**Kick-off: wooden four-wheel-drive racing car kit**

Schools want a motor-driven wooden car that pupils of ten and up build in science lessons and then race. It runs straight ahead between lane boards, so it needs no steering or remote control. Pupils must be able to see how the drive reaches all four wheels.

We make and pack school science kits, 50,000 a year of this one. We have packers but no assembly line, so parts go out loose. Bores in our small plastic parts scatter by up to 0.07 mm.

What it has to do:

- Run on 3 V from two AA cells (LR6, up to 14.5 mm across and 50.5 mm long), drawing about 1.5 W.
- Reach at least 2 m/s on a hall floor, and start from rest on a 10-degree ramp.
- Pass over a 3 mm ruler lying on the floor.
- Fit a classroom tray when built: 165 mm long, 105 mm wide and 75 mm high at most.
- Weigh no more than 150 g with cells.
- Go together with one small screwdriver and bare hands, without glue or solder. No push may need more than 100 N against a table.
- Survive being picked up by any part, and a 40 N inward push on any wheel.
- Last 20 hours of short runs in dry classrooms.
- Meet EN 71-1 and EN IEC 62115.

Parts should cost no more than €2.50 a kit without cells. Please spend that money where pupils notice it, and use common bought parts where they do the job.

---

**What the ramp and the floor ask for**

At the 150 g limit the car weighs 1.47 N. A 10-degree ramp takes 0.26 N of that, and I allow 0.15 N for rolling drag, so the wheels must push with about 0.4 N. On 35 mm wheels that is 0.4 × 17.5 = 7 mN m at the axle.

A common 130-size 3 V motor gives 2.6 mN m at stall and about 0.6 mN m at 7,000 rpm, where it draws 0.5 A, or 1.5 W. Driving the axle directly, it cannot start the car on the ramp. At 90% efficiency it needs a reduction of at least 7 / (2.6 × 0.9) = 3. To keep 2 m/s at 7,000 rpm, the reduction may not pass 6.4.

**Cells low, motor on top**

Two cells end to end would need over 101 mm between the axles. The wheels alone would then reach about 140 mm, leaving little of the 165 mm for bumper and tail. Side by side they fit a bought holder 57.5 mm long. Standing it on the deck would raise 46 g of cells by some 20 mm, so it hangs underneath, between the rods. That sets the wheelbase at 65 mm, with 1.25 mm between holder and rear rod.

The holder sits 3.4 mm right of the middle. Centred, its edge would reach 15.95 mm to the left, exactly where the gear's inner face runs at the end of its float.

**One open gear pair and a rubber band**

A closed gear motor would hide the lesson and cost more. I use a 12-tooth pinion and a 50-tooth gear of module 0.5, in the open: 4.17 to 1. The stall torque at the axle is 2.6 × 4.17 × 0.9 = 9.7 mN m.

For the front axle, a second motor would double the power. A single idler gear in line would need a 40 mm pitch diameter, and its 20 mm radius would strike a floor 17.5 mm below. A rubber band over two equal pulleys does the job without a tensioner. It is 43 mm across when free, 135 mm round, and its path is 178 mm, so it stretches by about a third. Its upper run passes 1 mm above the deck's right skirt.

**Gear centres that wood can hold**

The centres lie 7 mm apart along the car and 14 mm in height: 15.65 mm. Play in the axle holes (0.1), the motor seat (0.05) and the motor's bush (0.025) can bring them to 15.48 mm. With usual roots of 1.25 modules the tooth tips would bottom at 15.53 mm. Roots of 1.5 modules move that to 15.40 mm, and the teeth are thinned for backlash. Clearance in the deck slots can add another 0.05 mm either way. That leaves 15.43 mm and hardly any backlash. The car's weight presses the rear rod towards the motor, so the gears must be tried there, and their teeth thinned further if they bind.

**Nine plates, one screw joint**

All the wood is 2.5 mm plywood, laser-cut and left bare. Solid wood would split along its grain where a screw wedges into an edge; plywood has a cross layer there. The laser needs no tool for the nine plates and their many windows, which serves the cost aim.

Tabs locate each upright in a slot 0.1 mm larger. A 2.3 × 7 screw passes the flat plate and bites into both walls of a 1.5 mm slit in the upright's edge. This needs neither nuts nor glue. The slot width is set to each measured lot of sheet.

Each side plate carries its axle in a lug 12 mm wide that passes down through the deck. A 40 N push on a wheel acts 6 mm below the deck's top. If the lug bends from there, the stress is 40 × 6 / (12 × 2.5² / 6) = 19 MPa. I take about 45 MPa for plywood with its face grain down the lug, so the plates must be cut that way.

**Axles that set themselves**

The axles are 2 mm spring steel wire with a tensile strength of about 1,800 MPa, 70 mm long, chamfered, nickel plated and then baked, lest the plating leave them brittle. Hard-drawn C45 would be easier to cut and chamfer, but a 40 N push at a wheel's tread could bend it for good. They turn in 2.2 mm holes in the wood. A wheel carries roughly 0.4 N, on 2 × 2.5 mm: about 0.1 MPa before the band's pull. Four ball bearings would spend money where nobody sees it.

Pupils should set nothing by eye. Both wheels seat on the rod's ends. On the right, a pulley and a ring fill the space towards the lug; on the left, a loose spacer does. What remains is 0.7 mm of end play, and an inward push on a wheel goes straight to a lug. The gear's hub meets the left lug just as the ring meets the right one, which leaves the gear 0.4 mm clear of its deck slot at both ends of the play.

**Hubs for a hand and a scattering bore**

With 0.07 mm of scatter, a plain press bore is either loose or too tight for a pupil. Each pressed hub therefore has a 2.1 mm bore with four crush ribs, 0.25 mm wide, on a 1.92 mm circle. The ribs yield, which caps the force. In the PP wheel that is 4 × 0.25 × 4.5 × 45 MPa × 0.3 = 61 N, or 85 N if friction is 1.4 times higher. The gear comes to 39 N by the same sum and holds 39 mN m, four times stall. If creep halves that, it still holds twice.

**Mouldings**

At 50,000 kits, and up to 200,000 of one part, injection moulding suits the small plastic parts. It asks for one degree of draft on the hubs of gear, pulleys and wheels, and for rounded inside corners. The gear, pulleys and wheels are PP. The pinion is acetal, which runs well dry against the PP gear. Ring and spacer are HDPE, which slides well on wood. The TPE tyre is a hollow shell that snaps over a lip on the rim, and two ribs drive it. The wheel's face is painted silver; that is money pupils notice.

**Wires without solder**

Both holder leads rise through a 3 mm hole near the front axle. Red runs to a latching push switch rated 1.5 A, and a red link goes on to the motor. Black runs straight to the motor. The stripped ends are twisted through the tabs. A finger reaches the button from behind, under the wing.

**Building and service**

1. Put a clip on each end of the motor and press on the pinion. Plug the set into the deck and drive three screws.
2. Screw on the holder, connect the wires and screw on the switch.
3. Add the four side plates, then nose and wing.
4. On the table, snap the tyres onto the rims and press each rod into its right wheel, then add pulley and ring.
5. Slide the front rod in. Hold the gear in its slot and push the rear rod through it.
6. Add the spacers, and squeeze the left wheels home against the right ones, which spares the wood.
7. Draw the band over the right wheels and insert the cells.

Cells and band change without tools. Pressed hubs are for fitting once, since their ribs have yielded.

**Check against the brief**

- Supply: 3 V is met. At the drag below the motor takes about 0.55 A, or 1.65 W, which is to be measured. Cells of 14.5 × 50.5 mm fit: the troughs are 14.7 mm wide, the contacts 53.7 mm apart.
- Speed: to be tested. 0.15 N of drag takes 0.7 mN m from the motor, which then turns at about 6,600 rpm and gives 2.9 m/s.
- Ramp: to be tested; 9.7 against 7 mN m by calculation, but the drag is assumed, cells sag at stall, and a fuse of, say, 0.3 ohm in line with the motor's 3 / 1.5 = 2 ohm would take 13% of the current, so the test needs the fuse fitted.
- 3 mm ruler: the clearance is met, as the gear is lowest, at 4.5 mm; climbing the edge is to be tested.
- Size: met, 147 × 91 × 66 mm against 165 × 105 × 75 mm.
- Mass: met by estimate at 125 g against 150 g, of which cells are 46 g, the motor 17 g and wood about 28 g.
- Visible drive to all four wheels: met, as gears and band have no housing and can be seen between nose and wing. How much torque the band passes is to be tested.
- One screwdriver, no glue or solder: met, as all 19 screws have a PH0 recess and the wires are twisted on.
- Push under 100 N: 85 N calculated; to be tested on first mouldings.
- 40 N on a wheel: not yet met. The lug sees 19 MPa, but the strip of deck outside its slot is only 2.3 mm wide and has to be tested. A push at the tread also bends the rod: 40 × 17.5 / 0.785 = 890 MPa, about where hard-drawn C45 yields, but only half the 1,800 MPa of the spring steel wire. The wheel's PP hub fails: beyond the rod's end it is 4.8 mm thick and sees 700 / 11 = 64 MPa, over its 45 MPa. It must grow to about 6 mm, and the 1.5 mm thick spokes must be worked out too; the model still has the thin hub. Before release each wheel must take the 40 N at its tread in a test. Pressing on the gear at high friction takes 55 N and gives 26 MPa.
- Lifting by any part: to be tested. A wheel pulled outwards has only its ribs to hold it.
- 20 hours: to be tested, mainly wear of the axle holes and the motor's brushes.
- EN 71-1 and EN IEC 62115: not yet met, as a stalled motor takes 3 × 1.5 = 4.5 W with no fuse to stop it; the rest is to be tested. The switch screws' blunt ends stand 1.2 mm below the deck, and the gears and band run in the open, so they need a clear guard if they can pinch a finger.
- Cost: not costed, and the spring steel rods and the fuse must be priced in. Laser-cut sheet, wooden bearings, one motor and catalogue electrical parts serve it.

There are two more weak spots. There is no fuse: against a wall the wheels grip, the motor stalls and takes 1.5 A until switched off, so the leaflet warns of it. Before release the holder must also get a resettable fuse in its red lead, chosen by test to carry a start on the ramp yet trip before a motor stalled on fresh cells gets too hot to touch, and the 3 mm lead hole must be widened to let it through, by how much only the chosen fuse can tell. The model has neither yet. The other stays open: the play in slots and holes lets an axle sit askew by up to 0.3 mm over 42.8 mm, so cars will drift and need their lane boards. If they stick or climb there in trials, slots and holes must be cut closer.

design.py (build123d, millimetres) builds the pieces and their assembly, and ends with product, the parts list, where each made piece names the folder of its shop programs. Its other words: bodies: what moves as one, the first standing still; joins: how the copies of a body hold; joints: a tree, each at 0 in the pose drawn; holds_by: the pair that keeps a setting, or hand, or load; stops: copies that meet at the end of a range; couples: gears, screws, belts and cables; rolls: how it runs on the floor; cables: drawn only; order: each copy with the way it comes from, and how far; show: about six seconds of the product at work; along: threaded on before the wire is fixed; in_place: wound, tied or threaded where it sits; yearly: how many are made in a year; spec: the ratings, loads, sizes and flows of such a product; drives: what moves each axis; tolerances: datums, sizes and fits that matter, by piece. Part 1 of 2:

FILE: design.py
"""Plywood four-wheel-drive racing car kit. x forward from the rear axle, y to the left, z up from the floor."""
from math import acos, atan2, cos, degrees, pi, radians, sin, tan

from build123d import *


# ---- Layout
WHEELBASE = 65
WHEEL_R = 17.5
AXLE_DROP = 6  # from the top of the deck down to the axles
DECK = WHEEL_R + AXLE_DROP
PLY = 2.5
FIT = 0.1  # a slot is this much wider and longer than its tab; PLY is set to each lot of sheet as measured
SLOT_W = PLY + FIT
UNDER = DECK - PLY
SIDE_Y = 21.4  # middle of each side plate

# ---- Screw joints: a screw passes a hole in the flat plate and bites into both walls of a slit in the upright
SCREW_D, SCREW_PITCH = 2.3, 0.9
LONG_SCREW, SHORT_SCREW = 7, 4
HEAD_D, HEAD_H, HEAD_R = 3.8, 1.3, 0.8
WASHER_D, WASHER_T = 4.6, 0.4  # headed in one with the short screws
RECESS_D, RECESS_FLOOR_D, RECESS_W, RECESS_DEPTH = 2.3, 0.6, 0.5, 1.1
CLEAR_D, PILOT_D = 2.4, 1.8
SLIT_W, SLIT_DEPTH = 1.5, 5
POINT_R = 0.2  # at the sharp corners of windows

# ---- Axles and their lugs
AXLE_D, AXLE_L, AXLE_CHAMFER = 2, 70, 0.3
AXLE_HOLE_D = 2.2
END_PLAY = 0.7
LUG_W, LUG_H, LUG_R = 12, 9.5, 2.5
LUG_SCREW_X = 8.6  # each side of the axle

# ---- Hubs. Each bore clears the plain 2 mm rod and grips it with four crush ribs, 0.06 to 0.125 tight. The ribs yield all through that band
# (PP at 45 MPa, acetal at 95), which caps the force: at a friction of 0.3 a hand pushes gear or pulley on with 40 N, wheel or pinion with 60.
# Each newton holds 1 mN m, so the gear keeps twice the stall torque when creep has taken half of its grip.
BORE_D, PRESS_D, CRUSH_RIBS, CRUSH_RIB_W = 2.1, 1.92, 4, 0.25
PRESS_BAND = [-0.045, 0.02]  # on the tight side, as wire runs under size
PINION_GRIP, RIM_GRIP = 2, 4.5  # length of the ribs in these two, behind a plain pilot
HUB_D, LEAD_IN = 5.5, 0.3

# ---- Chassis; outlines and windows are the left half
WAIST, BEAM = 25, 35
CHASSIS_HALF = [(-25, 0), (-25, 3.5), (-28, 12), (-34.5, 15), (-34.5, 22), (-28, WAIST), (-23.5, BEAM), (-18.5, BEAM), (-18.5, WAIST),
                (18.5, WAIST), (18.5, BEAM), (38.5, BEAM), (47.5, WAIST), (83, WAIST), (83, BEAM), (90.5, BEAM), (97, WAIST), (94, 20), (103.5, 0)]
TAIL_LOOP = [(-31.5, 16.5), (-31.5, 20.5), (-28.5, 22.3), (-26, 22.3), (-26, 15), (-28.5, 15)]
SKIRT_WINDOW = [(23, WAIST), (23, 30.3), (37, 30.3), (41.5, WAIST)]
CORNER_WINDOW = [(86, WAIST), (86, 32.2), (89.2, 32.2), (94.2, WAIST)]
BUMPER_WINDOW = [(94.5, 0), (90.5, 9), (90.5, 17), (91.7, 17), (99.7, 0)]
GEAR_SLOT_L, GEAR_SLOT_W = 28.6, 3
SPARE_PILOTS = [(31.7, 9), (31.7, -9), (31.7, -17), (61.2, 9), (61.2, -9)]  # these stay empty
LEAD_HOLE_X, LEAD_HOLE_D = 61, 3
SERVICE_Y = -3.4  # line of the holder, the lead hole and the switch

# ---- Rear side plate and wing: x from the axle and height above the deck; x from the wing's screws
WING_SEAT, WING_TILT = (-16, 36), 8.5  # the screw's place on the top edge, and the edge's slope
WING_SEAT_FRONT, WING_SEAT_REAR = 7.2, -10.2
WING_TAB_X, WING_TAB_L = -4.4, 4.1
REAR_PLATE_FRONT = [(23.5, 0), (29.7, 16.8)]
REAR_PLATE_BACK = [(-37.2, 18), (-23.5, 9.5), (-25.3, 0)]
HEEL_R = 1.5
REAR_PLATE_WINDOWS = [[(-30.5, 20), (-9.7, 26), (-18.5, 12.8)],
                      [(-14.5, 8.3), (-2.7, 26.7), (7.5, 21.8), (-1.3, 8.3)],
                      [(5.8, 8.3), (12.7, 19.3), (23.3, 14.3), (21, 8.3)]]
WING_HALF = [(-28, 0), (-19.7, 28.5), (-28, 37), (-28, 42.3), (-24.7, 45.3), (8.5, 45.3), (22.2, 37.3), (22.2, 27), (40, 23.3), (44.7, 0)]
WING_MIDDLE_WINDOWS = [[(-23.2, 0), (-20, 11.5), (-9, 4), (-9, 0)],
                       [(4.3, 0), (4.3, 15.5), (14.3, 0)],
                       [(16.5, 0), (16.5, 15.5), (23.3, 5), (37.7, 0)]]
WING_SIDE_WINDOWS = [[(-22.7, 40.5), (4.8, 40.5), (17.2, 34), (-15.7, 34)],
                     [(-18.3, 16.3), (-14.7, 28.5), (-9, 28.5), (-9, 10.7)],
                     [(18.7, 23.5), (36.8, 19.5), (39.2, 6), (27.3, 10)]]

# ---- Front side plate and nose, measured likewise
NOSE_SEAT, NOSE_TILT = (2, 10), 24.5
NOSE_SHOULDER = 4.7  # the nose butts against a step here
NOSE_SEAT_REAR, FRONT_PLATE_REAR, FRONT_PLATE_STEP = -9, -24.6, 2.2
FRONT_PLATE_HEEL, FRONT_PLATE_TIP, TIP_H = -29.2, 28.5, 0.7
FRONT_PLATE_WINDOW = [(-9.7, 10), (-21, 10), (-19, 14.3)]
NOSE_TONGUE = SIDE_Y - PLY / 2 - 0.15
NOSE_HALF = [(-25.5, 0), (-33.3, BEAM), (-16.3, BEAM), (-7.2, 24.7), (2.5, 24.7), (NOSE_SHOULDER - FIT, 22.6), (NOSE_SHOULDER - FIT, NOSE_TONGUE),
             (18.6, NOSE_TONGUE), (22.6, 16), (22.6, 0)]
NOSE_KITE = [(-19.7, 0), (-16, 3.7), (-1.3, 0)]
NOSE_SIDE_WINDOWS = [[(-27.5, 31), (-18.7, 31), (-13, 24.2), (-25.5, 24.2)],
                     [(-11.5, 22.5), (-4, 15.3), (22, 9.5), (-4, 12.2)]]

# ---- Motor, 130 frame; z along its shaft from the can's front face
MOTOR_X, MOTOR_RISE, MOTOR_FACE_Y = 7, 8, 9.35
MOTOR_D, MOTOR_FLATS, CAN_L, MOTOR_L, CAN_WALL = 20, 15, 20, 25, 0.5
SHAFT_OUT, SHAFT_L = 9.5, 38
BOSS_D, BOSS_L, BUSH_BORE = 6.1, 1.6, 2.05
CAP_BOSS_D, CAP_BOSS_L, CAP_BOSS_FLAT = 9.9, 2.3, 4.2
TAB_Z, TAB_W, TAB_T, TAB_REACH, TAB_HOLE_X = -22, 2.2, 0.2, 8.6, 7.1
CAN_CORNER_R, END_R, VENT_Z, VENT, CRIMP_W = 1.5, 0.9, -3.5, (3, 1.2), 3
CAP_WALL, CAP_SLOT_Y, CAP_SLOT = 1.2, 3, (5.5, 0.6, 2)
BRUSH_BLOCK, CAP_RIDGE, BRUSH_BLOCK_R = (9, 2.6, 3.3), (8, 2.6, 1.2), 0.4
COMMUTATOR_D, ARMATURE_D, ARMATURE_L, ARMATURE_Z, AIR_GAP, ROTOR_PLAY = 3.2, 12.8, 9, -14, 0.4, 0.2
POLES, POLE_W, SHOE_T, WINDING_R, WINDING = 3, 1.6, 1, 3.3, (2.8, 4.8, 12.5)
MAGNET_W, MAGNET_L = 11, 11

# ---- Motor clips
CLIP_W, CLIP_H, CLIP_CHAMFER, CLIP_PLAY = 20, 15.5, 2, 0.1
SHAFT_CLIP_Y = MOTOR_FACE_Y + CLIP_PLAY + PLY / 2
CAP_CLIP_Y = MOTOR_FACE_Y - MOTOR_L - CLIP_PLAY - PLY / 2
SHAFT_TAB_X, SHAFT_TAB_L = 4.55, 4.3
CAP_TAB_L, CAP_SCREW_X = 9.2, 7.15

# ---- Gears. The centres lie 15.65 apart, and 15.48 to 15.83 with all play of axle and motor: backlash 0.03 to 0.31, contact ratio 1.14 at the least.
MODULE, PRESSURE_ANGLE = 0.5, 20
DEDENDUM = 1.5  # modules; deep roots and thinned teeth run free on centres that wood sets
PINION_TEETH, PINION_SHIFT, PINION_THINNING, PINION_L = 12, 0.3, 0.06, 5
GEAR_TEETH, GEAR_THINNING, GEAR_W, GEAR_HUB_L = 50, 0.1, 1.5, 2
GEAR_Y = SIDE_Y - PLY / 2 - END_PLAY / 2 - GEAR_HUB_L - GEAR_W / 2  # its hub meets the left lug just as the ring meets the right one
DRAFT, BLEND_R, ROOT_R = 1, 0.5, 0.15  # of all mouldings: draft, inside corners, roots of teeth
MESH_ANGLE = degrees(atan2(AXLE_DROP + MOTOR_RISE, MOTOR_X))
RATIO = GEAR_TEETH / PINION_TEETH

# ---- Along each axle: ring and pulley butt against the right wheel, a spacer against the left one. The wheels seat on the rod's ends, which sets the end play.
RING_L, SPACER_BORE_D = 2, 2.2
PULLEY_D, PULLEY_ROOT_D, PULLEY_W, PULLEY_HUB_PROUD = 18, 14, 3, 0.7
PULLEY_RIM_BORE, PULLEY_WEB, GROOVE_MOUTH = 12.2, 1.3, 1.9
BELT_W = 1.2  # square, as stretched
PULLEY_L = PULLEY_W + PULLEY_HUB_PROUD
SPACER_L = RING_L + PULLEY_L
RING_Y = SIDE_Y + PLY / 2 + END_PLAY / 2
RIM_HUB_Y = RING_Y + SPACER_L
BELT_Y = PULLEY_W / 2 - RIM_HUB_Y

# ---- Wheel; z from its inner edge to its face
WHEEL_W, FACE_R, FACE_T = 14, 12.2, 1.2
SPOKES, SPOKE_W, WINDOW_IN_R, WINDOW_OUT_R, WINDOW_CORNER, SPOKE_ANGLE = 6, 2.4, 4.8, 10, 0.8, 27
DIMPLE_D, DIMPLE_R, CAP_D, CAP_GROOVE, MARK_DEPTH = 1, 3.4, 3.4, 0.6, 0.3
BARREL_R, BARREL_WALL = 11.5, 1
RIM_LIP_H, RIM_LIP_L = 0.4, 0.9  # the tyre is stretched over this lip
RIM_HUB_D, RIM_HUB_Z, RIM_CORE_D = 4.6, 0.4, 1.2
SPOKE_T = 1.5
RIM_BORE_L = AXLE_L / 2 - RIM_HUB_Y
WHEEL_Y = RIM_HUB_Y - RIM_HUB_Z
TYRE_WALL, TYRE_GRIP = 1.3, 0.25  # its beads are stretched this much on the barrel, a side
KEY_W, KEY_H, KEY_L = 1.5, 0.45, 2  # two ribs that drive the tyre
CROWN_R, CROWN_Z, HEM_R, SIDEWALL_R, SIDEWALL_Z = 16.7, 8.5, 16.4, 13.2, 13.2
LUGS, LUG_ANGLE, SHOULDER_R = 20, 10, 2.4
LUG_KNEE_R, LUG_SWEEP = 15.5, 6  # on the sidewall each lug bends aside by this angle
BLOCK_R, BLOCK_Z = 17.1, 6
RIBS, RIB_ANGLE, RIB_R, RIB_Z = 60, 3, 16.8, 3

# ---- Holder for two IEC LR6 cells; z from its back, away from the deck
CELL_D, CELL_L, CELL_Y, PIP_D, PIP_L = 14.3, 50.3, 7.6, 5.1, 1.2
HOLDER_X, HOLDER_L, HOLDER_H, HOLDER_FLOOR, HOLDER_END, HOLDER_WALL = 31, 57.5, 15.5, 1.2, 1.5, 1
HOLDER_SCREWS_X, HOLDER_SPARE_X, HOLDER_SLOT_L = (-16.4, 17.2), 7, 4
TROUGH_R = CELL_D / 2 + 0.2
CELL_Z = HOLDER_FLOOR + TROUGH_R
# The lips curl under the cells and the fins keep these apart: the way out between lip and fin is 13.2 wide, so a cell of 13.7 to 14.5 has to spring its lips.
LIP_L, LIP_X, LIP_CURL, LIP_R, LOW_WALL_H = 14, 16, 52, 2.5, 7.5
FIN_W, FIN_L, FIN_X, END_FIN_L = 2.5, 4, 11.5, 7
EYELET_D, EYELET_HEAD_D, EYELET_HEAD_T = 2, 4.5, 0.4
EYELET_SINK = 0.6  # the rivets lie under the face of the end walls, where no pin or coin bridges them
HOLDER_INSIDE = HOLDER_L / 2 - HOLDER_END
SPRING_WIRE, SPRING_FREE, SPRING_BASE_D, SPRING_COILS = 0.5, 11, 7.5, 4
SPRING_FITTED = 2 * HOLDER_INSIDE - 2 * EYELET_HEAD_T - CELL_L
STRAP_T = 0.3

# ---- Latching push switch, KAN-28 size; y along its tabs
SWITCH_X, SWITCH_SCREW_Y = -18.4, 13.8
SWITCH_L, SWITCH_W, SWITCH_H, COLLAR_D, COLLAR_H = 18, 12, 5.5, 8.6, 1.5
BUTTON_D, BUTTON_TOP, STROKE = 5.4, 11, 2
SWITCH_TAB_T, SWITCH_TAB_W, SWITCH_TAB_L, SWITCH_NECK_W, SWITCH_TAB_END = 0.3, 5, 6, 3, 16.5
SWITCH_HOLE_L = 3.4
SWITCH_FLOOR, PLUNGER_D, PLUNGER_T = 1.5, 7, 1

WIRE_D = 1.2


def whole(half):
    """A left half that starts and ends on the middle line, with its right half; an edge that crosses that line squarely stays one edge."""
    points = half + [(x, -y) for x, y in half[-2:0:-1]]
    return [p for k, p in enumerate(points) if p[1] or points[k - 1][0] != p[0]]


def both(window):
    """A window on the left, and its twin on the right."""
    return [window, [(x, -y) for x, y in window]]


def on_slope(seat, tilt, along, above=0):
    """A point measured forward along a sloping edge, and square to it."""
    a = radians(tilt)
    return (seat[0] + along * cos(a) + above * sin(a), seat[1] - along * sin(a) + above * cos(a))


def windows(outlines):
    """Angular openings, with their needle points rounded."""
    with BuildSketch() as openings:
        for points in outlines:
            with BuildLine():
                Polyline(*points, close=True)
            make_face()
        needles = []
        for points in outlines:
            for k, p in enumerate(points):
                if (Vector(points[k - 1]) - Vector(p)).get_angle(Vector(points[(k + 1) % len(points)]) - Vector(p)) < 40:
                    needles.append(openings.vertices().sort_by_distance(p)[0])
        if needles:
            fillet(needles, POINT_R)
    return openings.sketch


def axle_lug():
    """The tongue of a side plate that passes down through the deck and carries the axle."""
    with BuildSketch() as lug:
        Rectangle(LUG_W, LUG_H, align=(Align.CENTER, Align.MAX))
        fillet(lug.vertices().group_by(Axis.Y)[0], LUG_R)
        with Locations((0, -AXLE_DROP)):
            Circle(AXLE_HOLE_D / 2, mode=Mode.SUBTRACT)
    return lug.sketch


def slits(places):
    """Screw slits that rise from the edge which stands on the deck."""
    with BuildSketch() as cuts:
        with Locations(*[(x, 0) for x in places]):
            Rectangle(SLIT_W, SLIT_DEPTH, align=(Align.CENTER, Align.MIN))
    return cuts.sketch


def top_slit(seat, tilt):
    """The screw slit in a sloping top edge."""
    with BuildSketch() as cut:
        with Locations(seat):
            Rectangle(SLIT_W, 2 * SLIT_DEPTH, rotation=-tilt)
    return cut.sketch


LUG_SCREWS = [(x + k * LUG_SCREW_X, s * SIDE_Y) for x in (0, WHEELBASE) for s in (-1, 1) for k in (-1, 1)]
CLIP_SCREWS = [(MOTOR_X, SHAFT_CLIP_Y), (MOTOR_X - CAP_SCREW_X, CAP_CLIP_Y), (MOTOR_X + CAP_SCREW_X, CAP_CLIP_Y)]
HOLDER_SCREWS = [(HOLDER_X + x, SERVICE_Y) for x in HOLDER_SCREWS_X]
SWITCH_SCREWS = [(SWITCH_X, SERVICE_Y + s * SWITCH_SCREW_Y) for s in (-1, 1)]


def make_chassis():
    with BuildPart() as chassis:
        with BuildSketch():
            Polygon(*whole(CHASSIS_HALF)[::-1], align=None)
            add(windows(both(TAIL_LOOP) + both(SKIRT_WINDOW) + both(CORNER_WINDOW) + [whole(BUMPER_WINDOW)]), mode=Mode.SUBTRACT)
            with Locations(*[(x, s * SIDE_Y) for x in (0, WHEELBASE) for s in (-1, 1)]):
                Rectangle(LUG_W + FIT, SLOT_W, mode=Mode.SUBTRACT)
            with Locations(*[(MOTOR_X + s * SHAFT_TAB_X, SHAFT_CLIP_Y) for s in (-1, 1)]):
                Rectangle(SHAFT_TAB_L + FIT, SLOT_W, mode=Mode.SUBTRACT)
            with Locations((MOTOR_X, CAP_CLIP_Y)):
                Rectangle(CAP_TAB_L + FIT, SLOT_W, mode=Mode.SUBTRACT)
            with Locations((0, GEAR_Y)):
                Rectangle(GEAR_SLOT_L, GEAR_SLOT_W, mode=Mode.SUBTRACT)
        extrude(amount=PLY)
        with Locations(*LUG_SCREWS, *CLIP_SCREWS):
            Hole(CLEAR_D / 2)
        with Locations(*HOLDER_SCREWS, *SWITCH_SCREWS, *SPARE_PILOTS):
            Hole(PILOT_D / 2)
        with Locations((LEAD_HOLE_X, SERVICE_Y)):
            Hole(LEAD_HOLE_D / 2)
    return chassis.part


def make_rear_side_plate():
    with BuildPart() as plate:
        with BuildSketch() as side:
            seat = [on_slope(WING_SEAT, WING_TILT, along) for along in (WING_SEAT_FRONT, WING_SEAT_REAR)]
            Polygon(*REAR_PLATE_FRONT, *seat, *REAR_PLATE_BACK, align=None)
            fillet(side.vertices().sort_by_distance(REAR_PLATE_BACK[-1])[0], HEEL_R)
            with Locations(on_slope(WING_SEAT, WING_TILT, WING_TAB_X)):
                Rectangle(WING_TAB_L, 2 * PLY, rotation=-WING_TILT)
            add(axle_lug())
            add(windows(REAR_PLATE_WINDOWS), mode=Mode.SUBTRACT)
            add(slits((-LUG_SCREW_X, LUG_SCREW_X)), mode=Mode.SUBTRACT)
            add(top_slit(WING_SEAT, WING_TILT), mode=Mode.SUBTRACT)
        extrude(amount=PLY)
    return plate.part


def make_front_side_plate():
    steps = [(NOSE_SHOULDER, PLY), (NOSE_SHOULDER, 0), (NOSE_SEAT_REAR, 0), (NOSE_SEAT_REAR, -FRONT_PLATE_STEP), (FRONT_PLATE_REAR, -FRONT_PLATE_STEP)]
    with BuildPart() as plate:
        with BuildSketch():
            top = [on_slope(NOSE_SEAT, NOSE_TILT, along, above) for along, above in steps]
            Polygon((FRONT_PLATE_HEEL, 0), (FRONT_PLATE_TIP, 0), (FRONT_PLATE_TIP, TIP_H), *top, align=None)
            add(axle_lug())
            add(windows([FRONT_PLATE_WINDOW]), mode=Mode.SUBTRACT)
            add(slits((-LUG_SCREW_X, LUG_SCREW_X)), mode=Mode.SUBTRACT)
            add(top_slit(NOSE_SEAT, NOSE_TILT), mode=Mode.SUBTRACT)
        extrude(amount=PLY)
    return plate.part


def make_wing():
    with BuildPart() as wing:
        with BuildSketch():
            Polygon(*whole(WING_HALF)[::-1], align=None)
            add(windows([whole(half) for half in WING_MIDDLE_WINDOWS]), mode=Mode.SUBTRACT)
            add(windows([twin for window in WING_SIDE_WINDOWS for twin in both(window)]), mode=Mode.SUBTRACT)
            with Locations((WING_TAB_X, -SIDE_Y), (WING_TAB_X, SIDE_Y)):
                Rectangle(WING_TAB_L + FIT, SLOT_W, mode=Mode.SUBTRACT)
        extrude(amount=PLY)
        with Locations((0, -SIDE_Y), (0, SIDE_Y)):
            Hole(CLEAR_D / 2)
    return wing.part


def make_nose():
    with BuildPart() as nose:
        with BuildSketch():
            Polygon(*whole(NOSE_HALF)[::-1], align=None)
            add(windows([whole(NOSE_KITE)] + [twin for window in NOSE_SIDE_WINDOWS for twin in both(window)]), mode=Mode.SUBTRACT)
        extrude(amount=PLY)
        with Locations((0, -SIDE_Y), (0, SIDE_Y)):
            Hole(CLEAR_D / 2)
    return nose.part


def clip_blank():
    with BuildSketch() as blank:
        Rectangle(CLIP_W, CLIP_H, align=(Align.CENTER, Align.MIN))
        chamfer(blank.vertices().group_by(Axis.Y)[-1], CLIP_CHAMFER)
    return blank.sketch


def cap_boss(play=0):
    """The flatted boss of a 130 motor's end cap, which takes the reaction torque."""
    with BuildSketch() as boss:
        Circle(CAP_BOSS_D / 2 + play)
        split(bisect_by=Plane.XZ.offset(CAP_BOSS_FLAT + play), keep=Keep.BOTTOM)
    return boss.sketch


def make_shaft_clip():
    with BuildPart() as clip:
        with BuildSketch():
            add(clip_blank())
            with Locations((-SHAFT_TAB_X, 0), (SHAFT_TAB_X, 0)):
                Rectangle(SHAFT_TAB_L, PLY, align=(Align.CENTER, Align.MAX))
            # The slit runs through to the seat, so that the screw's point splits nothing
            Rectangle(SLIT_W, MOTOR_RISE, align=(Align.CENTER, Align.MIN), mode=Mode.SUBTRACT)
        extrude(amount=PLY)
        with Locations((0, MOTOR_RISE)):
            Hole((BOSS_D + FIT) / 2)  # seat for the front boss of a 130 motor
    return clip.part


def make_cap_clip():
    with BuildPart() as clip:
        with BuildSketch():
            add(clip_blank())
            Rectangle(CAP_TAB_L, PLY, align=(Align.CENTER, Align.MAX))
            add(slits((-CAP_SCREW_X, CAP_SCREW_X)), mode=Mode.SUBTRACT)
            with Locations((0, MOTOR_RISE)):
                add(cap_boss(FIT), mode=Mode.SUBTRACT)
        extrude(amount=PLY)
    return clip.part


def spur(teeth, thinning, shift=0):
    """Involute teeth of the common module, one of them along +x."""
    alpha, pitch_r = radians(PRESSURE_ANGLE), MODULE * teeth / 2
    base_r, root_r, tip_r = pitch_r * cos(alpha), pitch_r + MODULE * (shift - DEDENDUM), pitch_r + MODULE * (shift + 1)
    thickness = MODULE * (pi / 2 + 2 * shift * tan(alpha)) - thinning

    def flank(r, tooth, side):
        roll = acos(min(base_r / r, 1))
        angle = 2 * pi * tooth / teeth + side * (thickness / (2 * pitch_r) + tan(alpha) - alpha - tan(roll) + roll)
        return (r * cos(angle), r * sin(angle))

    start_r = max(base_r, root_r)
    with BuildSketch() as wheel:
        with BuildLine():
            for k in range(teeth):
                for side in (-1, 1):
                    Spline(*[flank(start_r + (tip_r - start_r) * (n / 4) ** 1.5, k, side) for n in range(5)])
                    if root_r < base_r:
                        Line(flank(root_r, k, side), flank(base_r, k, side))
                RadiusArc(flank(tip_r, k, -1), flank(tip_r, k, 1), -tip_r)
                RadiusArc(flank(root_r, k, 1), flank(root_r, k + 1, -1), -root_r)
        make_face()
        fillet([v for v in wheel.vertices() if Vector(v).length < root_r + ROOT_R / 2], ROOT_R)
    return wheel.sketch


def press_bore(length, grip=None, blind=False):
    """A bore with lead-ins, whose crush ribs grip a 2 mm shaft all along, or over its far part. A blind one ends in a cone that seats the axle's point."""
    clear, crest, end = BORE_D / 2, PRESS_D / 2, length - LEAD_IN
    mouth = [(clear, LEAD_IN), (clear, end - grip - LEAD_IN), (crest, end - grip)] if grip else [(crest, LEAD_IN)]
    floor = AXLE_D / 2 - AXLE_CHAMFER
    far_end = [(crest, length - (crest - floor)), (floor, length)] if blind else [(crest, end), (clear + LEAD_IN, length)]
    with BuildPart() as bore:
        with BuildSketch(Plane.XZ):
            Polygon((0, 0), (clear + LEAD_IN, 0), *mouth, *far_end, (0, length), align=None)
        revolve(axis=Axis.Z)
        with BuildSketch():
            Circle(clear)
            with PolarLocations(clear, CRUSH_RIBS):
                Rectangle(LEAD_IN, CRUSH_RIB_W, mode=Mode.SUBTRACT)
        extrude(amount=end if blind else length)
    return bore.part


def rings_at(part, z, *radii):
    """The round edges about the axis at a height, nearest to those radii."""
    level = [e for e in part.edges().filter_by(GeomType.CIRCLE) if abs(e.arc_center.Z - z) < 1e-3 and e.is_closed]
    return [min(level, key=lambda e: abs(e.radius - r)) for r in radii]


def make_pinion():
    with BuildPart() as pinion:
        extrude(spur(PINION_TEETH, PINION_THINNING, PINION_SHIFT), amount=PINION_L, dir=(0, 0, 1))
        add(press_bore(PINION_L, PINION_GRIP), mode=Mode.SUBTRACT)
    return pinion.part


def make_axle_gear():
    with BuildPart() as gear:
        extrude(spur(GEAR_TEETH, GEAR_THINNING), amount=GEAR_W, dir=(0, 0, 1))
        with BuildSketch(Plane.XY.offset(GEAR_W)):
            Circle(HUB_D / 2)
        extrude(amount=GEAR_HUB_L, taper=DRAFT)
        fillet(rings_at(gear, GEAR_W, HUB_D / 2), BLEND_R)
        add(press_bore(GEAR_W + GEAR_HUB_L), mode=Mode.SUBTRACT)
    return gear.part


def make_pulley():
    """Dished, so that its hub faces the ring and its groove runs between chassis and tyre."""
    middle, rim_r, root_r = PULLEY_W / 2, PULLEY_D / 2, PULLEY_ROOT_D / 2
    with BuildPart() as pulley:
        with BuildSketch(Plane.XZ):
            Polygon((0, 0), (rim_r, 0), (rim_r, middle - GROOVE_MOUTH / 2), (root_r, middle - BELT_W / 2), (root_r, middle + BELT_W / 2),
                    (rim_r, middle + GROOVE_MOUTH / 2), (rim_r, PULLEY_W), (PULLEY_RIM_BORE / 2, PULLEY_W),
                    (PULLEY_RIM_BORE / 2 - LEAD_IN, PULLEY_WEB), (0, PULLEY_WEB), align=None)
        revolve(axis=Axis.Z)
        with BuildSketch(Plane.XY.offset(PULLEY_WEB)):
            Circle(HUB_D / 2)
        extrude(amount=PULLEY_L - PULLEY_WEB, taper=DRAFT)
        fillet(rings_at(pulley, PULLEY_WEB, HUB_D / 2, PULLEY_RIM_BORE / 2), BLEND_R)
        add(press_bore(PULLEY_L), mode=Mode.SUBTRACT)
    return pulley.part


def make_retaining_ring():
    with BuildPart() as ring:
        with BuildSketch():
            Circle(HUB_D / 2)
        extrude(amount=RING_L)
        add(press_bore(RING_L), mode=Mode.SUBTRACT)
    return ring.part


def make_spacer():
    """Slips on, and passes a push on the left wheel straight to the lug."""
    with BuildPart() as spacer:
        with BuildSketch():
            Circle(HUB_D / 2)
            Circle(SPACER_BORE_D / 2, mode=Mode.SUBTRACT)
        extrude(amount=SPACER_L)
        chamfer(spacer.edges().filter_by(GeomType.CIRCLE).group_by(SortBy.RADIUS)[0], LEAD_IN)
    return spacer.part


def make_axle():
    with BuildPart() as axle:
        Cylinder(AXLE_D / 2, AXLE_L)
        chamfer(axle.edges().filter_by(GeomType.CIRCLE), AXLE_CHAMFER)
    return axle.part


def make_belt():
    # The kit's four-wheel drive. It is hooked on last, and a car built without it runs on its rear wheels alone.
    # Once fitted it lies in the open, with its upper run 1 above the right skirt
    with BuildPart() as belt:
        with BuildSketch():
            SlotCenterToCenter(WHEELBASE, PULLEY_ROOT_D + 2 * BELT_W)
            SlotCenterToCenter(WHEELBASE, PULLEY_ROOT_D, mode=Mode.SUBTRACT)
        extrude(amount=BELT_W / 2, both=True)
    return belt.part


def spoke_window():
    """One opening between two spokes, along +x."""
    with BuildSketch() as window:
        Circle(WINDOW_OUT_R)
        Circle(WINDOW_IN_R, mode=Mode.SUBTRACT)
        apex, spread = SPOKE_W / 2 / sin(pi / SPOKES), FACE_R * tan(pi / SPOKES)
        Polygon((apex, 0), (apex + FACE_R, -spread), (apex + FACE_R, spread), align=None, mode=Mode.INTERSECT)
        fillet(window.vertices(), WINDOW_CORNER)
    return window.sketch


def tyre_keys(play=0):
    """Two short ribs on the rim's barrel, behind opposite spokes."""
    with BuildPart() as keys:
        with BuildSketch(Plane.XY.offset(WHEEL_W - FACE_T)):
            with Locations((0, -BARREL_R), (0, BARREL_R)):
                Rectangle(KEY_W + play, 2 * (KEY_H + play))
        extrude(amount=-KEY_L)
    return keys.part


def make_wheel_rim():
    flange, back, mouth, lip = WHEEL_W - FACE_T, WHEEL_W - SPOKE_T, BARREL_R - BARREL_WALL, BARREL_R + RIM_LIP_H
    with BuildPart() as rim:
        with BuildSketch(Plane.XZ):  # the face, and the barrel that carries both beads of the tyre
            Polygon((0, WHEEL_W), (0, back), (mouth - back * tan(radians(DRAFT)), back), (mouth, 0), (BARREL_R, 0), (lip, RIM_LIP_H), (lip, RIM_LIP_L),
                    (BARREL_R, RIM_LIP_L), (BARREL_R, flange), (FACE_R, flange), (FACE_R, WHEEL_W), align=None)
        revolve(axis=Axis.Z)
        fillet(rim.edges().filter_by(GeomType.CIRCLE).group_by(Axis.Z)[-1], LEAD_IN)
        with BuildSketch(Plane.XY.offset(RIM_HUB_Z)):
            Circle(RIM_HUB_D / 2)
        extrude(amount=back - RIM_HUB_Z, taper=-DRAFT)
        fillet(rings_at(rim, back, RIM_HUB_D / 2), BLEND_R)
        fillet(rings_at(rim, back, mouth), BLEND_R / 2)
        add(tyre_keys())
        seat = RIM_HUB_Z + RIM_BORE_L
        with Locations((0, 0, RIM_HUB_Z)):
            add(press_bore(RIM_BORE_L, RIM_GRIP, blind=True), mode=Mode.SUBTRACT)
        with BuildSketch(Plane.XY.offset(seat)):  # cores out the rest of the hub
            Circle(RIM_CORE_D / 2)
        extrude(amount=back - seat, taper=DRAFT, mode=Mode.SUBTRACT)
        with BuildSketch(Plane.XY.offset(WHEEL_W)):
            with PolarLocations(0, SPOKES):
                add(spoke_window())
        extrude(amount=-SPOKE_T, mode=Mode.SUBTRACT)
        with BuildSketch(Plane.XY.offset(WHEEL_W)):
            Circle(CAP_D / 2 + CAP_GROOVE)
            Circle(CAP_D / 2, mode=Mode.SUBTRACT)
            with PolarLocations(DIMPLE_R, SPOKES):
                Circle(DIMPLE_D / 2)
        extrude(amount=-MARK_DEPTH, mode=Mode.SUBTRACT)
    return rim.part


def tyre_room():
    """The hollow of the tyre and the bores of its two beads, in section."""
    back = WHEEL_W - FACE_T
    bore, rebate, heel = BARREL_R - TYRE_GRIP, BARREL_R + RIM_LIP_H + FIT / 2, RIM_LIP_L + TYRE_WALL
    shoulder = (FACE_R + TYRE_WALL / 2, back - TYRE_WALL / 2)
    with BuildSketch(Plane.XZ) as room:
        with BuildLine():
            Polyline(shoulder, (bore, back - TYRE_WALL), (bore, back), (FACE_R + FIT / 2, back), (FACE_R + FIT / 2, WHEEL_W), (0, WHEEL_W), (0, 0),
                     (rebate, 0), (rebate, RIM_LIP_L), (bore, RIM_LIP_L), (bore, heel), (bore + TYRE_WALL / 2, heel), (bore + 1.5 * TYRE_WALL, TYRE_WALL),
                     (HEM_R - 1.5 * TYRE_WALL, TYRE_WALL), (HEM_R - TYRE_WALL, 1.5 * TYRE_WALL), (CROWN_R - TYRE_WALL, CROWN_Z))
            TangentArc((CROWN_R - TYRE_WALL, CROWN_Z), shoulder, tangent=(0, 1))
        make_face()
    return room.sketch


def tread_block(low, high, radius, angle):
    """A raised piece of the tread, starting at +x."""
    with BuildPart() as block:
        with BuildSketch(Plane.XZ):
            with Locations((radius, low)):
                Rectangle(TYRE_WALL, high - low, align=(Align.MAX, Align.MIN))
        revolve(axis=Axis.Z, revolution_arc=angle)
    return block.part


def make_tyre():
    # A hollow shell of its own, which snaps over the rim's lip and is driven by its two ribs
    top = WHEEL_W - LEAD_IN
    with BuildPart() as shoulder_lug:
        with BuildSketch(Plane.XZ) as section:
            with Locations((WHEEL_R, CROWN_Z)):
                Rectangle(WHEEL_R - SIDEWALL_R - LEAD_IN, top - CROWN_Z, align=(Align.MAX, Align.MIN))
            fillet(section.vertices().group_by(Axis.X)[-1].sort_by(Axis.Y)[-1], SHOULDER_R)
        revolve(axis=Axis.Z, revolution_arc=2 * LUG_ANGLE)
        with BuildSketch():  # square across the tread, swept on the sidewall
            flank = [(SIDEWALL_R, LUG_SWEEP), (LUG_KNEE_R, 0), (WHEEL_R + TYRE_WALL, 0)]
            outline = flank + [(r, angle + LUG_ANGLE) for r, angle in flank[::-1]]
            Polygon(*[(r * cos(radians(angle)), r * sin(radians(angle))) for r, angle in outline], align=None)
        extrude(amount=WHEEL_W, mode=Mode.INTERSECT)
    with BuildPart() as tyre:
        with BuildSketch(Plane.XZ) as carcass:
            with BuildLine():
                Polyline((SIDEWALL_R, SIDEWALL_Z), (SIDEWALL_R - LEAD_IN, top), (0, top), (0, 0), (HEM_R, 0), (CROWN_R, CROWN_Z))
                TangentArc((CROWN_R, CROWN_Z), (SIDEWALL_R, SIDEWALL_Z), tangent=(0, 1))
            make_face()
            fillet(carcass.vertices().group_by(Axis.Y)[0].sort_by(Axis.X)[-1], TYRE_WALL / 2)
        revolve(axis=Axis.Z)
        with PolarLocations(0, LUGS, start_angle=-LUG_ANGLE / 2):
            add(shoulder_lug.part)
        with PolarLocations(0, LUGS, start_angle=180 / LUGS - LUG_ANGLE / 2):
            add(tread_block(BLOCK_Z, CROWN_Z, BLOCK_R, LUG_ANGLE))
        with PolarLocations(0, RIBS, start_angle=-RIB_ANGLE / 2):
            add(tread_block(RIB_Z, BLOCK_Z, RIB_R, RIB_ANGLE))
        revolve(tyre_room(), axis=Axis.Z, mode=Mode.SUBTRACT)
        add(tyre_keys(FIT / 2), mode=Mode.SUBTRACT)
    return tyre.part


# ---- Bought parts; the insides of motor, switch and cells are schematic
def screw(length, point, washer=False):
    """Pan head tapping screw with a cross recess."""
    with BuildPart() as body:
        with BuildSketch(Plane.XZ) as half:
            Polygon((0, -length), (SCREW_D / 2 - point / 2, -length), (SCREW_D / 2, point - length), (SCREW_D / 2, 0), (HEAD_D / 2, 0), (HEAD_D / 2, HEAD_H), (0, HEAD_H), align=None)
            fillet(half.vertices().group_by(Axis.Y)[-1].sort_by(Axis.X)[-1], HEAD_R)
        revolve(axis=Axis.Z)
        if washer:
            Cylinder(WASHER_D / 2, WASHER_T, align=(Align.CENTER, Align.CENTER, Align.MIN))
        with BuildSketch(Plane.XZ) as wing:
            floor = HEAD_H - RECESS_DEPTH
            Polygon((-RECESS_D / 2, HEAD_H), (-RECESS_FLOOR_D / 2, floor), (RECESS_FLOOR_D / 2, floor), (RECESS_D / 2, HEAD_H), align=None)
        with PolarLocations(0, 2, angular_range=180):
            add(extrude(wing.sketch, amount=RECESS_W / 2, both=True, mode=Mode.PRIVATE), mode=Mode.SUBTRACT)
    return body.part


def make_long_screw():
    return screw(LONG_SCREW, 1.8)


def make_short_screw():
    return screw(SHORT_SCREW, 0.5, washer=True)


def motor_section(inset=0):
    with BuildSketch() as section:
        Circle(MOTOR_D / 2 - inset)
        Rectangle(MOTOR_D, MOTOR_FLATS - 2 * inset, mode=Mode.INTERSECT)
        fillet(section.vertices(), CAN_CORNER_R - inset)
    return section.sketch


def make_motor_can():
    with BuildPart() as can:
        extrude(motor_section(), amount=-CAN_L)
        fillet(can.edges().group_by(Axis.Z)[-1], END_R)
        Cylinder(BOSS_D / 2, BOSS_L, align=(Align.CENTER, Align.CENTER, Align.MIN))
        with BuildSketch(Plane.XY.offset(-CAN_WALL)):
            add(motor_section(CAN_WALL))
        extrude(amount=-CAN_L, mode=Mode.SUBTRACT)
        Hole(BUSH_BORE / 2)
        with BuildSketch(Plane.YZ):  # vents, and the notches beside the tabs that hold the cap
            with Locations((0, VENT_Z)):
                RectangleRounded(*VENT, 0.4)
            with Locations((-CRIMP_W / 2, -CAN_L), (CRIMP_W / 2, -CAN_L)):
                SlotOverall(3, 0.8, rotation=90)
        extrude(amount=MOTOR_D, both=True, mode=Mode.SUBTRACT)
    return can.part


def make_motor_magnet():
    with BuildPart() as magnet:
        with BuildSketch(Plane.XY.offset(ARMATURE_Z + (ARMATURE_L - MAGNET_L) / 2)):
            Circle(MOTOR_D / 2 - CAN_WALL)
            Circle(ARMATURE_D / 2 + AIR_GAP, mode=Mode.SUBTRACT)
            Rectangle(MOTOR_D, MAGNET_W, align=(Align.MIN, Align.CENTER), mode=Mode.INTERSECT)
        extrude(amount=MAGNET_L)
    return magnet.part


def make_motor_terminal():
    """A pierced tab on top of the cap, in one with its leaf brush."""
    with BuildPart() as terminal:
        with BuildSketch():
            with Locations((COMMUTATOR_D / 2, MOTOR_FLATS / 2 + TAB_T)):
                Rectangle(TAB_REACH - COMMUTATOR_D / 2, TAB_T, align=(Align.MIN, Align.MAX))
                Rectangle(TAB_T, MOTOR_FLATS / 2 + 2, align=(Align.MIN, Align.MAX))
        extrude(amount=TAB_W / 2, both=True)
        fillet(terminal.edges().filter_by(Axis.Y).group_by(Axis.X)[-1], END_R)
        with BuildSketch(Plane.XZ.offset(-MOTOR_FLATS / 2)):
            with Locations((TAB_HOLE_X, 0)):
                SlotOverall(2, 1.2)
        extrude(amount=-TAB_T, mode=Mode.SUBTRACT)
    return terminal.part


TERMINALS = [Pos(0, 0, TAB_Z) * Rot(0, turn, 0) for turn in (0, 180)]


def brush_block(size, z):
    """A block with rounded edges, half sunk into the top of the cap."""
    with BuildPart() as block:
        with Locations((0, MOTOR_FLATS / 2, z)):
            Box(*size, align=(Align.CENTER, Align.CENTER, Align.MAX))
        fillet(block.edges().filter_by(Axis.Z).group_by(Axis.Y)[-1], BRUSH_BLOCK_R)
    return block.part


def make_motor_brush_holder():
    """Grips both brushes, and is trapped between the can and the cap's ridge."""
    with BuildPart() as holder:
        add(brush_block(BRUSH_BLOCK, -CAN_L))
        with Locations(*TERMINALS):
            add(make_motor_terminal(), mode=Mode.SUBTRACT)
    return holder.part


def make_motor_end_cap():
    with BuildPart() as cap:
        with BuildSketch(Plane.XY.offset(-CAN_L)):
            add(motor_section())
        extrude(amount=CAN_L - MOTOR_L)
        fillet(cap.edges().group_by(Axis.Z)[0], END_R)
        with BuildSketch(Plane.XY.offset(-MOTOR_L)):
            add(cap_boss())
        extrude(amount=-CAP_BOSS_L)
        add(brush_block(CAP_RIDGE, -CAN_L - BRUSH_BLOCK[2]))
        add(brush_block(BRUSH_BLOCK, -CAN_L), mode=Mode.SUBTRACT)
        with BuildSketch(Plane.XY.offset(-CAN_L)):
            Circle(ARMATURE_D / 2 - SHOE_T)
        extrude(amount=CAN_L - MOTOR_L + CAP_WALL, mode=Mode.SUBTRACT)
        with Locations((-MOTOR_D / 2, 0, -CAN_L), (MOTOR_D / 2, 0, -CAN_L)):
            Box(CRIMP_W, CRIMP_W, MOTOR_L - CAN_L, align=(Align.CENTER, Align.CENTER, Align.MAX), mode=Mode.SUBTRACT)
        with Locations((0, CAP_SLOT_Y, -MOTOR_L - CAP_BOSS_L)):
            Box(*CAP_SLOT, mode=Mode.SUBTRACT)
        with Locations(Plane.YX.offset(MOTOR_L + CAP_BOSS_L)):
            CounterSinkHole(BUSH_BORE / 2, 2.2, counter_sink_angle=140)
        with Locations(*TERMINALS):
            add(make_motor_terminal(), mode=Mode.SUBTRACT)
    return cap.part


def make_motor_rotor():
    """Shaft, three-pole armature with its windings, commutator and thrust collar."""
    with BuildPart() as rotor:
        with Locations((0, 0, SHAFT_OUT)):
            Cylinder(AXLE_D / 2, SHAFT_L, align=(Align.CENTER, Align.CENTER, Align.MAX))
        chamfer(rotor.edges().filter_by(GeomType.CIRCLE), 0.2)
        with BuildSketch(Plane.XY.offset(ARMATURE_Z)):
            Circle(ARMATURE_D / 2)
            Circle(ARMATURE_D / 2 - SHOE_T, mode=Mode.SUBTRACT)
            with PolarLocations(ARMATURE_D / 2, POLES, start_angle=180 / POLES):
                Rectangle(4 * SHOE_T, POLE_W, mode=Mode.SUBTRACT)
            with PolarLocations(0, POLES):
                Rectangle((ARMATURE_D - SHOE_T) / 2, POLE_W, align=(Align.MIN, Align.CENTER))
        extrude(amount=ARMATURE_L)
        with Locations((0, 0, ARMATURE_Z + ARMATURE_L / 2)):
            with PolarLocations(WINDING_R, POLES):
                Box(*WINDING)
        with BuildSketch(Plane.XY.offset(-CAN_WALL - ROTOR_PLAY)):
            Circle(COMMUTATOR_D / 2)
        extrude(amount=CAN_WALL + CAP_WALL + 2 * ROTOR_PLAY - MOTOR_L)
    return rotor.part


def holder_fin(length):
    """Stands between the cells, up to their axes."""
    with BuildPart() as fin:
        with BuildSketch(Plane.YZ):
            Rectangle(FIN_W, CELL_Z, align=(Align.CENTER, Align.MIN))
            with Locations((-CELL_Y, CELL_Z), (CELL_Y, CELL_Z)):
                Circle(TROUGH_R, mode=Mode.SUBTRACT)
        extrude(amount=length / 2, both=True)
    return fin.part


def make_battery_holder():
    reach, curl = TROUGH_R + HOLDER_WALL, radians(LIP_CURL)
    with BuildPart() as holder:
        with BuildSketch(Plane.YZ):
            with Locations((0, CELL_Z)):
                SlotCenterToCenter(2 * CELL_Y, 2 * reach)
            Rectangle(2 * CELL_Y, HOLDER_FLOOR, align=(Align.CENTER, Align.MIN))
            Rectangle(4 * reach, HOLDER_H, align=(Align.CENTER, Align.MIN), mode=Mode.INTERSECT)
        extrude(amount=HOLDER_L / 2, both=True)
        with BuildSketch(Plane.YZ):  # the trough, and its mouth between the lips, whose edges lead the cells in
            with Locations((0, CELL_Z)):
                SlotCenterToCenter(2 * CELL_Y, 2 * TROUGH_R)
            edge = [(CELL_Y + r * cos(curl), CELL_Z + r * sin(curl)) for r in (CELL_D / 4, CELL_D)]
            Polygon(*edge, *[(-y, z) for y, z in edge[::-1]], align=None)
        extrude(amount=HOLDER_INSIDE, both=True, mode=Mode.SUBTRACT)
        with BuildSketch(Plane.XZ):  # the side walls are cut down, but for four rounded lips
            with Locations((0, LOW_WALL_H)):
                Rectangle(2 * HOLDER_INSIDE, HOLDER_H, align=(Align.CENTER, Align.MIN))
            with Locations((-LIP_X, CELL_Z), (LIP_X, CELL_Z)):
                RectangleRounded(LIP_L, 2 * reach * sin(curl), LIP_R, mode=Mode.SUBTRACT)
        extrude(amount=2 * reach, both=True, mode=Mode.SUBTRACT)
        for length, x in ((FIN_L, FIN_X), (END_FIN_L, HOLDER_INSIDE - END_FIN_L / 2)):
            with Locations((-x, 0), (x, 0)):
                add(holder_fin(length))
        with Locations(*[(x, 0) for x in (HOLDER_SCREWS_X[1], -HOLDER_SPARE_X, 0, HOLDER_SPARE_X)], (0, -CELL_Y), (0, CELL_Y)):
            Hole(CLEAR_D / 2)
        with BuildSketch():
            with Locations((HOLDER_SCREWS_X[0], 0)):
                SlotOverall(HOLDER_SLOT_L, CLEAR_D)
        extrude(amount=HOLDER_FLOOR, mode=Mode.SUBTRACT)
        with Locations(Plane.YZ.offset(HOLDER_L / 2)):
            with Locations((-CELL_Y, CELL_Z), (CELL_Y, CELL_Z)):
                CounterBoreHole(EYELET_D / 2, EYELET_HEAD_D / 2 + FIT, EYELET_SINK)
        with BuildSketch(Plane.YZ.offset(-HOLDER_L / 2)):  # bed of the strap
            with Locations((0, CELL_Z)):
                SlotCenterToCenter(2 * CELL_Y, EYELET_HEAD_D + 2 * FIT)
        extrude(amount=EYELET_SINK + STRAP_T, mode=Mode.SUBTRACT)
    return holder.part


def eyelet(head_d):
    """A rivet through an end wall of the holder; z = 0 is the wall's inside."""
    r, tail, out = EYELET_D / 2, EYELET_HEAD_D / 2, EYELET_SINK - HOLDER_END
    with BuildPart() as rivet:
        with BuildSketch(Plane.XZ):
            Polygon((0, EYELET_HEAD_T), (0, out - STRAP_T), (tail, out - STRAP_T), (tail, out), (r, out), (r, 0), (head_d / 2, 0), (head_d / 2, EYELET_HEAD_T), align=None)
        revolve(axis=Axis.Z)
    return rivet.part


def make_holder_contact():
    return eyelet(EYELET_HEAD_D)


def make_holder_spring():
    """A conical coil at its fitted length, with the rivet that holds it."""
    with BuildPart() as spring:
        with BuildLine() as coil:
            Helix(SPRING_FITTED / SPRING_COILS, SPRING_FITTED, SPRING_BASE_D / 2 - SPRING_WIRE, center=(0, 0, EYELET_HEAD_T - 0.1), cone_angle=-18)
        with BuildSketch(Plane(coil.line @ 0, z_dir=coil.line % 0)):
            Circle(SPRING_WIRE / 2)
        sweep(is_frenet=True)
        split(bisect_by=Plane.XY.offset(EYELET_HEAD_T + SPRING_FITTED), keep=Keep.BOTTOM)
        add(eyelet(SPRING_BASE_D))
    return spring.part


def make_holder_strap():
    """Lies under both rear rivets, and so puts the cells in series."""
    with BuildPart() as strap:
        with BuildSketch():
            SlotCenterToCenter(2 * CELL_Y, EYELET_HEAD_D)
        extrude(amount=STRAP_T)
        with Locations((-CELL_Y, 0), (CELL_Y, 0)):
            Hole(EYELET_D / 2)
    return strap.part


def make_cell():
    with BuildPart() as cell:
        Cylinder(CELL_D / 2, CELL_L - PIP_L, align=(Align.CENTER, Align.CENTER, Align.MIN))
        chamfer(cell.edges().filter_by(GeomType.CIRCLE), 0.45)
        Cylinder(PIP_D / 2, CELL_L, align=(Align.CENTER, Align.CENTER, Align.MIN))
    return cell.part


def make_switch_tab():
    with BuildPart() as tab:
        with BuildSketch() as blank:
            with Locations((0, SWITCH_TAB_END)):
                Rectangle(SWITCH_TAB_W, SWITCH_TAB_L, align=(Align.CENTER, Align.MAX))
                Rectangle(SWITCH_NECK_W, SWITCH_TAB_END - PLUNGER_D / 2, align=(Align.CENTER, Align.MAX))
            fillet(blank.vertices().group_by(Axis.Y)[-1], 0.6)
            with Locations((0, SWITCH_SCREW_Y)):
                SlotOverall(SWITCH_HOLE_L, CLEAR_D, rotation=90, mode=Mode.SUBTRACT)
        extrude(amount=SWITCH_TAB_T)
    return tab.part


def make_switch_body():
    with BuildPart() as body:
        with BuildSketch():
            RectangleRounded(SWITCH_W, SWITCH_L, 1.2)
            with GridLocations(SWITCH_W, SWITCH_L / 2, 2, 2):
                Rectangle(2, 1, mode=Mode.SUBTRACT)
        extrude(amount=SWITCH_H)
        with BuildSketch(Plane.XY.offset(SWITCH_H)):
            Circle(COLLAR_D / 2)
        extrude(amount=COLLAR_H)
        with BuildSketch(Plane.XY.offset(SWITCH_FLOOR)):
            Circle(PLUNGER_D / 2 + FIT)
        extrude(amount=STROKE + PLUNGER_T, mode=Mode.SUBTRACT)
        with BuildSketch(Plane.XY.offset(SWITCH_FLOOR)):
            Circle(BUTTON_D / 2 + FIT)
        extrude(amount=BUTTON_TOP, mode=Mode.SUBTRACT)
        with PolarLocations(0, 2):
            add(make_switch_tab(), mode=Mode.SUBTRACT)
    return body.part


def make_switch_button():
    with BuildPart() as button:
        with BuildSketch(Plane.XY.offset(SWITCH_FLOOR + STROKE)):
            Circle(PLUNGER_D / 2)
        extrude(amount=PLUNGER_T)
        with BuildSketch(Plane.XY.offset(BUTTON_TOP)):
            Circle(BUTTON_D / 2)
        extrude(amount=SWITCH_FLOOR + STROKE - BUTTON_TOP)
        fillet(button.edges().group_by(Axis.Z)[-1], 0.6)
    return button.part


# ---- Places
def upright(x, y):
    """A plate that stands on the deck, along the car."""
    return Pos(x, y + PLY / 2, DECK) * Rot(90, 0, 0)


def on_shaft(x, y, z=WHEEL_R, side=1, angle=0):
    """Own z across the car toward side; own x turned up from forward by angle."""
    return Plane((x, y, z), x_dir=(cos(radians(angle)), 0, sin(radians(angle))), z_dir=(0, side, 0)).location


def normal(tilt):
    return [sin(radians(tilt)), 0, cos(radians(tilt))]


MOTOR_Z = DECK + MOTOR_RISE
MOTOR = on_shaft(MOTOR_X, MOTOR_FACE_Y, MOTOR_Z, angle=180)
WING = Pos(WING_SEAT[0], 0, DECK + WING_SEAT[1]) * Rot(0, WING_TILT, 0)
NOSE = Pos(WHEELBASE + NOSE_SEAT[0], 0, DECK + NOSE_SEAT[1]) * Rot(0, NOSE_TILT, 0)
HOLDER = Pos(HOLDER_X, SERVICE_Y, UNDER) * Rot(180, 0, 0)
SWITCH = Pos(SWITCH_X, SERVICE_Y, DECK)
CORNERS = [(x, side) for x in (0, WHEELBASE) for side in (-1, 1)]  # rear right, rear left, front right, front left
WHEELS = [on_shaft(x, side * WHEEL_Y, side=side, angle=SPOKE_ANGLE) for x, side in CORNERS]


def in_holder(end, y, inward=0):
    """On an end wall of the holder, own z pointing in."""
    return HOLDER * Plane((end * (HOLDER_INSIDE - inward), y, CELL_Z), x_dir=(0, 1, 0), z_dir=(-end, 0, 0)).location

MINUS_ENDS = [(1, CELL_Y), (-1, -CELL_Y)]  # the right cell's base lies forward, the left cell's rearward

if __name__ == "__main__":
    rear_plate, front_plate, rim, tyre = make_rear_side_plate(), make_front_side_plate(), make_wheel_rim(), make_tyre()
    axle, pulley, ring, long_screw, short_screw = make_axle(), make_pulley(), make_retaining_ring(), make_long_screw(), make_short_screw()
    spacer, magnet, terminal, tab = make_spacer(), make_motor_magnet(), make_motor_terminal(), make_switch_tab()
    contact, spring, cell = make_holder_contact(), make_holder_spring(), make_cell()
    assembly = Compound(children=[
        Pos(0, 0, UNDER) * make_chassis(),  # Chassis-1
        *[upright(0, side * SIDE_Y) * rear_plate for side in (-1, 1)],  # Rear side plate
        *[upright(WHEELBASE, side * SIDE_Y) * front_plate for side in (-1, 1)],  # Front side plate
        WING * make_wing(),  # Wing-1
        NOSE * make_nose(),  # Nose-1
        upright(MOTOR_X, SHAFT_CLIP_Y) * make_shaft_clip(),  # Shaft clip-1
        upright(MOTOR_X, CAP_CLIP_Y) * make_cap_clip(),  # Cap clip-1
        MOTOR * make_motor_can(),  # Motor can-1
        MOTOR * make_motor_end_cap(),  # Motor end cap-1
        MOTOR * make_motor_brush_holder(),  # Motor brush holder-1
        *[MOTOR * Rot(0, 0, turn) * magnet for turn in (0, 180)],  # Motor magnet
        *[MOTOR * place * terminal for place in TERMINALS],  # Motor terminal
        MOTOR * make_motor_rotor(),  # Motor rotor-1
        on_shaft(MOTOR_X, MOTOR_FACE_Y + SHAFT_OUT - PINION_L, MOTOR_Z, angle=MESH_ANGLE + 180 / PINION_TEETH) * make_pinion(),  # Pinion-1
        on_shaft(0, GEAR_Y - GEAR_W / 2, angle=MESH_ANGLE) * make_axle_gear(),  # Axle gear-1
        *[on_shaft(x, 0) * axle for x in (0, WHEELBASE)],  # Axle
        *[on_shaft(x, -RING_Y, side=-1) * ring for x in (0, WHEELBASE)],  # Retaining ring
        *[on_shaft(x, RING_Y) * spacer for x in (0, WHEELBASE)],  # Spacer
        *[on_shaft(x, BELT_Y - PULLEY_W / 2) * pulley for x in (0, WHEELBASE)],  # Pulley
        on_shaft(WHEELBASE / 2, BELT_Y) * make_belt(),  # Belt-1
        *[place * rim for place in WHEELS],  # Wheel rim
        *[place * tyre for place in WHEELS],  # Tyre
        HOLDER * make_battery_holder(),  # Battery holder-1
        *[in_holder(-end, y) * contact for end, y in MINUS_ENDS],  # Holder contact
        in_holder(-1, 0, EYELET_SINK - HOLDER_END) * make_holder_strap(),  # Holder strap-1
        *[in_holder(end, y) * spring for end, y in MINUS_ENDS],  # Holder spring
        *[in_holder(end, y, EYELET_HEAD_T + SPRING_FITTED) * cell for end, y in MINUS_ENDS],  # AA cell
        SWITCH * make_switch_body(),  # Switch body-1
        SWITCH * make_switch_button(),  # Switch button-1
        *[SWITCH * Rot(0, 0, turn) * tab for turn in (180, 0)],  # Switch terminal
        *[Pos(x, y, UNDER) * Rot(180, 0, 0) * long_screw for x, y in CLIP_SCREWS + LUG_SCREWS],  # Long screw
        *[panel * Pos(0, side * SIDE_Y, PLY) * long_screw for panel in (NOSE, WING) for side in (-1, 1)],  # Long screw
        *[Pos(x, y, UNDER - HOLDER_FLOOR) * Rot(180, 0, 0) * short_screw for x, y in HOLDER_SCREWS],  # Short screw
        *[Pos(x, y, DECK + SWITCH_TAB_T) * short_screw for x, y in SWITCH_SCREWS],  # Short screw
    ])


def copies(name, *numbers):
    return [f"{name}-{n}" for n in numbers]


def plywood(folder):
    return {"folder": folder, "material": "plywood", "finish": "#f4e0c0 plywood"}


def tapping(head, length):
    return {"bought": f"{head} tapping screw {SCREW_D} x {length}, cross recess PH0", "material": "steel", "finish": "nickel steel",
            "threads": [{"male": True, "d": SCREW_D, "pitch": -SCREW_PITCH, "from": [0, 0, 0], "to": [0, 0, -length]}]}


def ribs_held(z):
    return {"features": [{"at": [0, 0, z], "d": PRESS_D, "size": PRESS_BAND}]}


MOTOR_NAME = "130 brushed DC motor 3 V 1.5 W, 9000 rpm, 2.6 mN m at stall"
HOLDER_NAME = f"battery holder 2 x AA in series, 3 V, with leads and springs of free length {SPRING_FREE}"
SWITCH_NAME = "latching push switch KAN-28, 1.5 A"
UP, DOWN, LEFT, RIGHT = [0, 0, 1], [0, 0, -1], [0, 1, 0], [0, -1, 0]
TAB_Y, TAB_TOP = MOTOR_FACE_Y + TAB_Z, MOTOR_Z + MOTOR_FLATS / 2 + TAB_T
LEAD_X, LEAD_Z = HOLDER_X + HOLDER_L / 2 - EYELET_SINK + STRAP_T + WIRE_D / 2, UNDER - CELL_Z
SWITCH_EAR = SWITCH_TAB_END - WIRE_D / 2  # where a lead is twisted on
ON_DECK = DECK + WIRE_D / 2 + SWITCH_TAB_T
GAP_Y = (CAP_CLIP_Y - SIDE_Y) / 2  # between the cap clip and the right side plate

product = {
    "name": "Plywood four-wheel-drive toy racing car kit",
    "yearly": 50000,
    "pieces": {
        "Chassis": plywood("chassis"),
        "Rear side plate": plywood("rear_side_plate"),
        "Front side plate": plywood("front_side_plate"),
        "Wing": plywood("wing"),
        "Nose": plywood("nose"),
        "Shaft clip": plywood("shaft_clip"),
        "Cap clip": plywood("cap_clip"),
        "Pinion": {"folder": "pinion", "material": "acetal (POM)", "finish": "white plastic"},
        "Axle gear": {"folder": "axle_gear", "material": "PP", "finish": "#f8922e plastic"},
        "Pulley": {"folder": "pulley", "material": "PP", "finish": "white plastic"},
        "Retaining ring": {"folder": "retaining_ring", "material": "HDPE", "finish": "#f8922e plastic"},
        "Spacer": {"folder": "spacer", "material": "HDPE", "finish": "#f8922e plastic"},
        "Axle": {"folder": "axle", "material": "spring steel", "finish": "nickel steel"},
        "Wheel rim": {"folder": "wheel_rim", "material": "PP", "finish": "#e2e0e4 paint", "inside": "black plastic"},
        "Tyre": {"folder": "tyre", "material": "TPE", "finish": "#2e2b2b rubber"},
        "Belt": {"bought": "rubber band, 43 across when free, 1.4 x 1.4", "material": "rubber NR", "finish": "#d2a94a rubber", "grams": 0.25},
        "Motor can": {"bought": MOTOR_NAME, "material": "steel", "finish": "zinc steel", "grams": 5.2},
        "Motor magnet": {"bought": MOTOR_NAME, "material": "ferrite", "finish": "dark grey plastic", "grams": 1.9},
        "Motor end cap": {"bought": MOTOR_NAME, "material": "PA6", "finish": "#f6bb1c plastic", "grams": 1.1},
        "Motor brush holder": {"bought": MOTOR_NAME, "material": "PA6", "finish": "#d9c3b0 plastic", "grams": 0.1},
        "Motor terminal": {"bought": MOTOR_NAME, "material": "phosphor bronze", "finish": "copper", "grams": 0.06},
        "Motor rotor": {"bought": MOTOR_NAME, "material": "steel", "finish": "steel", "grams": 6.7},
        "Battery holder": {"bought": HOLDER_NAME, "material": "PP", "finish": "black plastic", "grams": 4},
        "Holder contact": {"bought": HOLDER_NAME, "material": "brass C260", "finish": "brass", "grams": 0.13},
        "Holder strap": {"bought": HOLDER_NAME, "material": "steel", "finish": "nickel steel", "grams": 0.2},
        "Holder spring": {"bought": HOLDER_NAME, "material": "spring steel", "finish": "nickel steel", "grams": 0.3},
        "AA cell": {"bought": "AA alkaline cell LR6, 1.5 V 2.5 Ah", "material": "steel", "finish": "dark grey paint", "grams": 23},
        "Switch body": {"bought": SWITCH_NAME, "material": "PA6", "finish": "black plastic", "grams": 1.3},
        "Switch button": {"bought": SWITCH_NAME, "material": "PA6", "finish": "black plastic", "grams": 0.2},
        "Switch terminal": {"bought": SWITCH_NAME, "material": "brass C260", "finish": "nickel steel", "grams": 0.12},
        "Long screw": tapping("pan head", LONG_SCREW),
        "Short screw": tapping("pan washer head", SHORT_SCREW),
    },
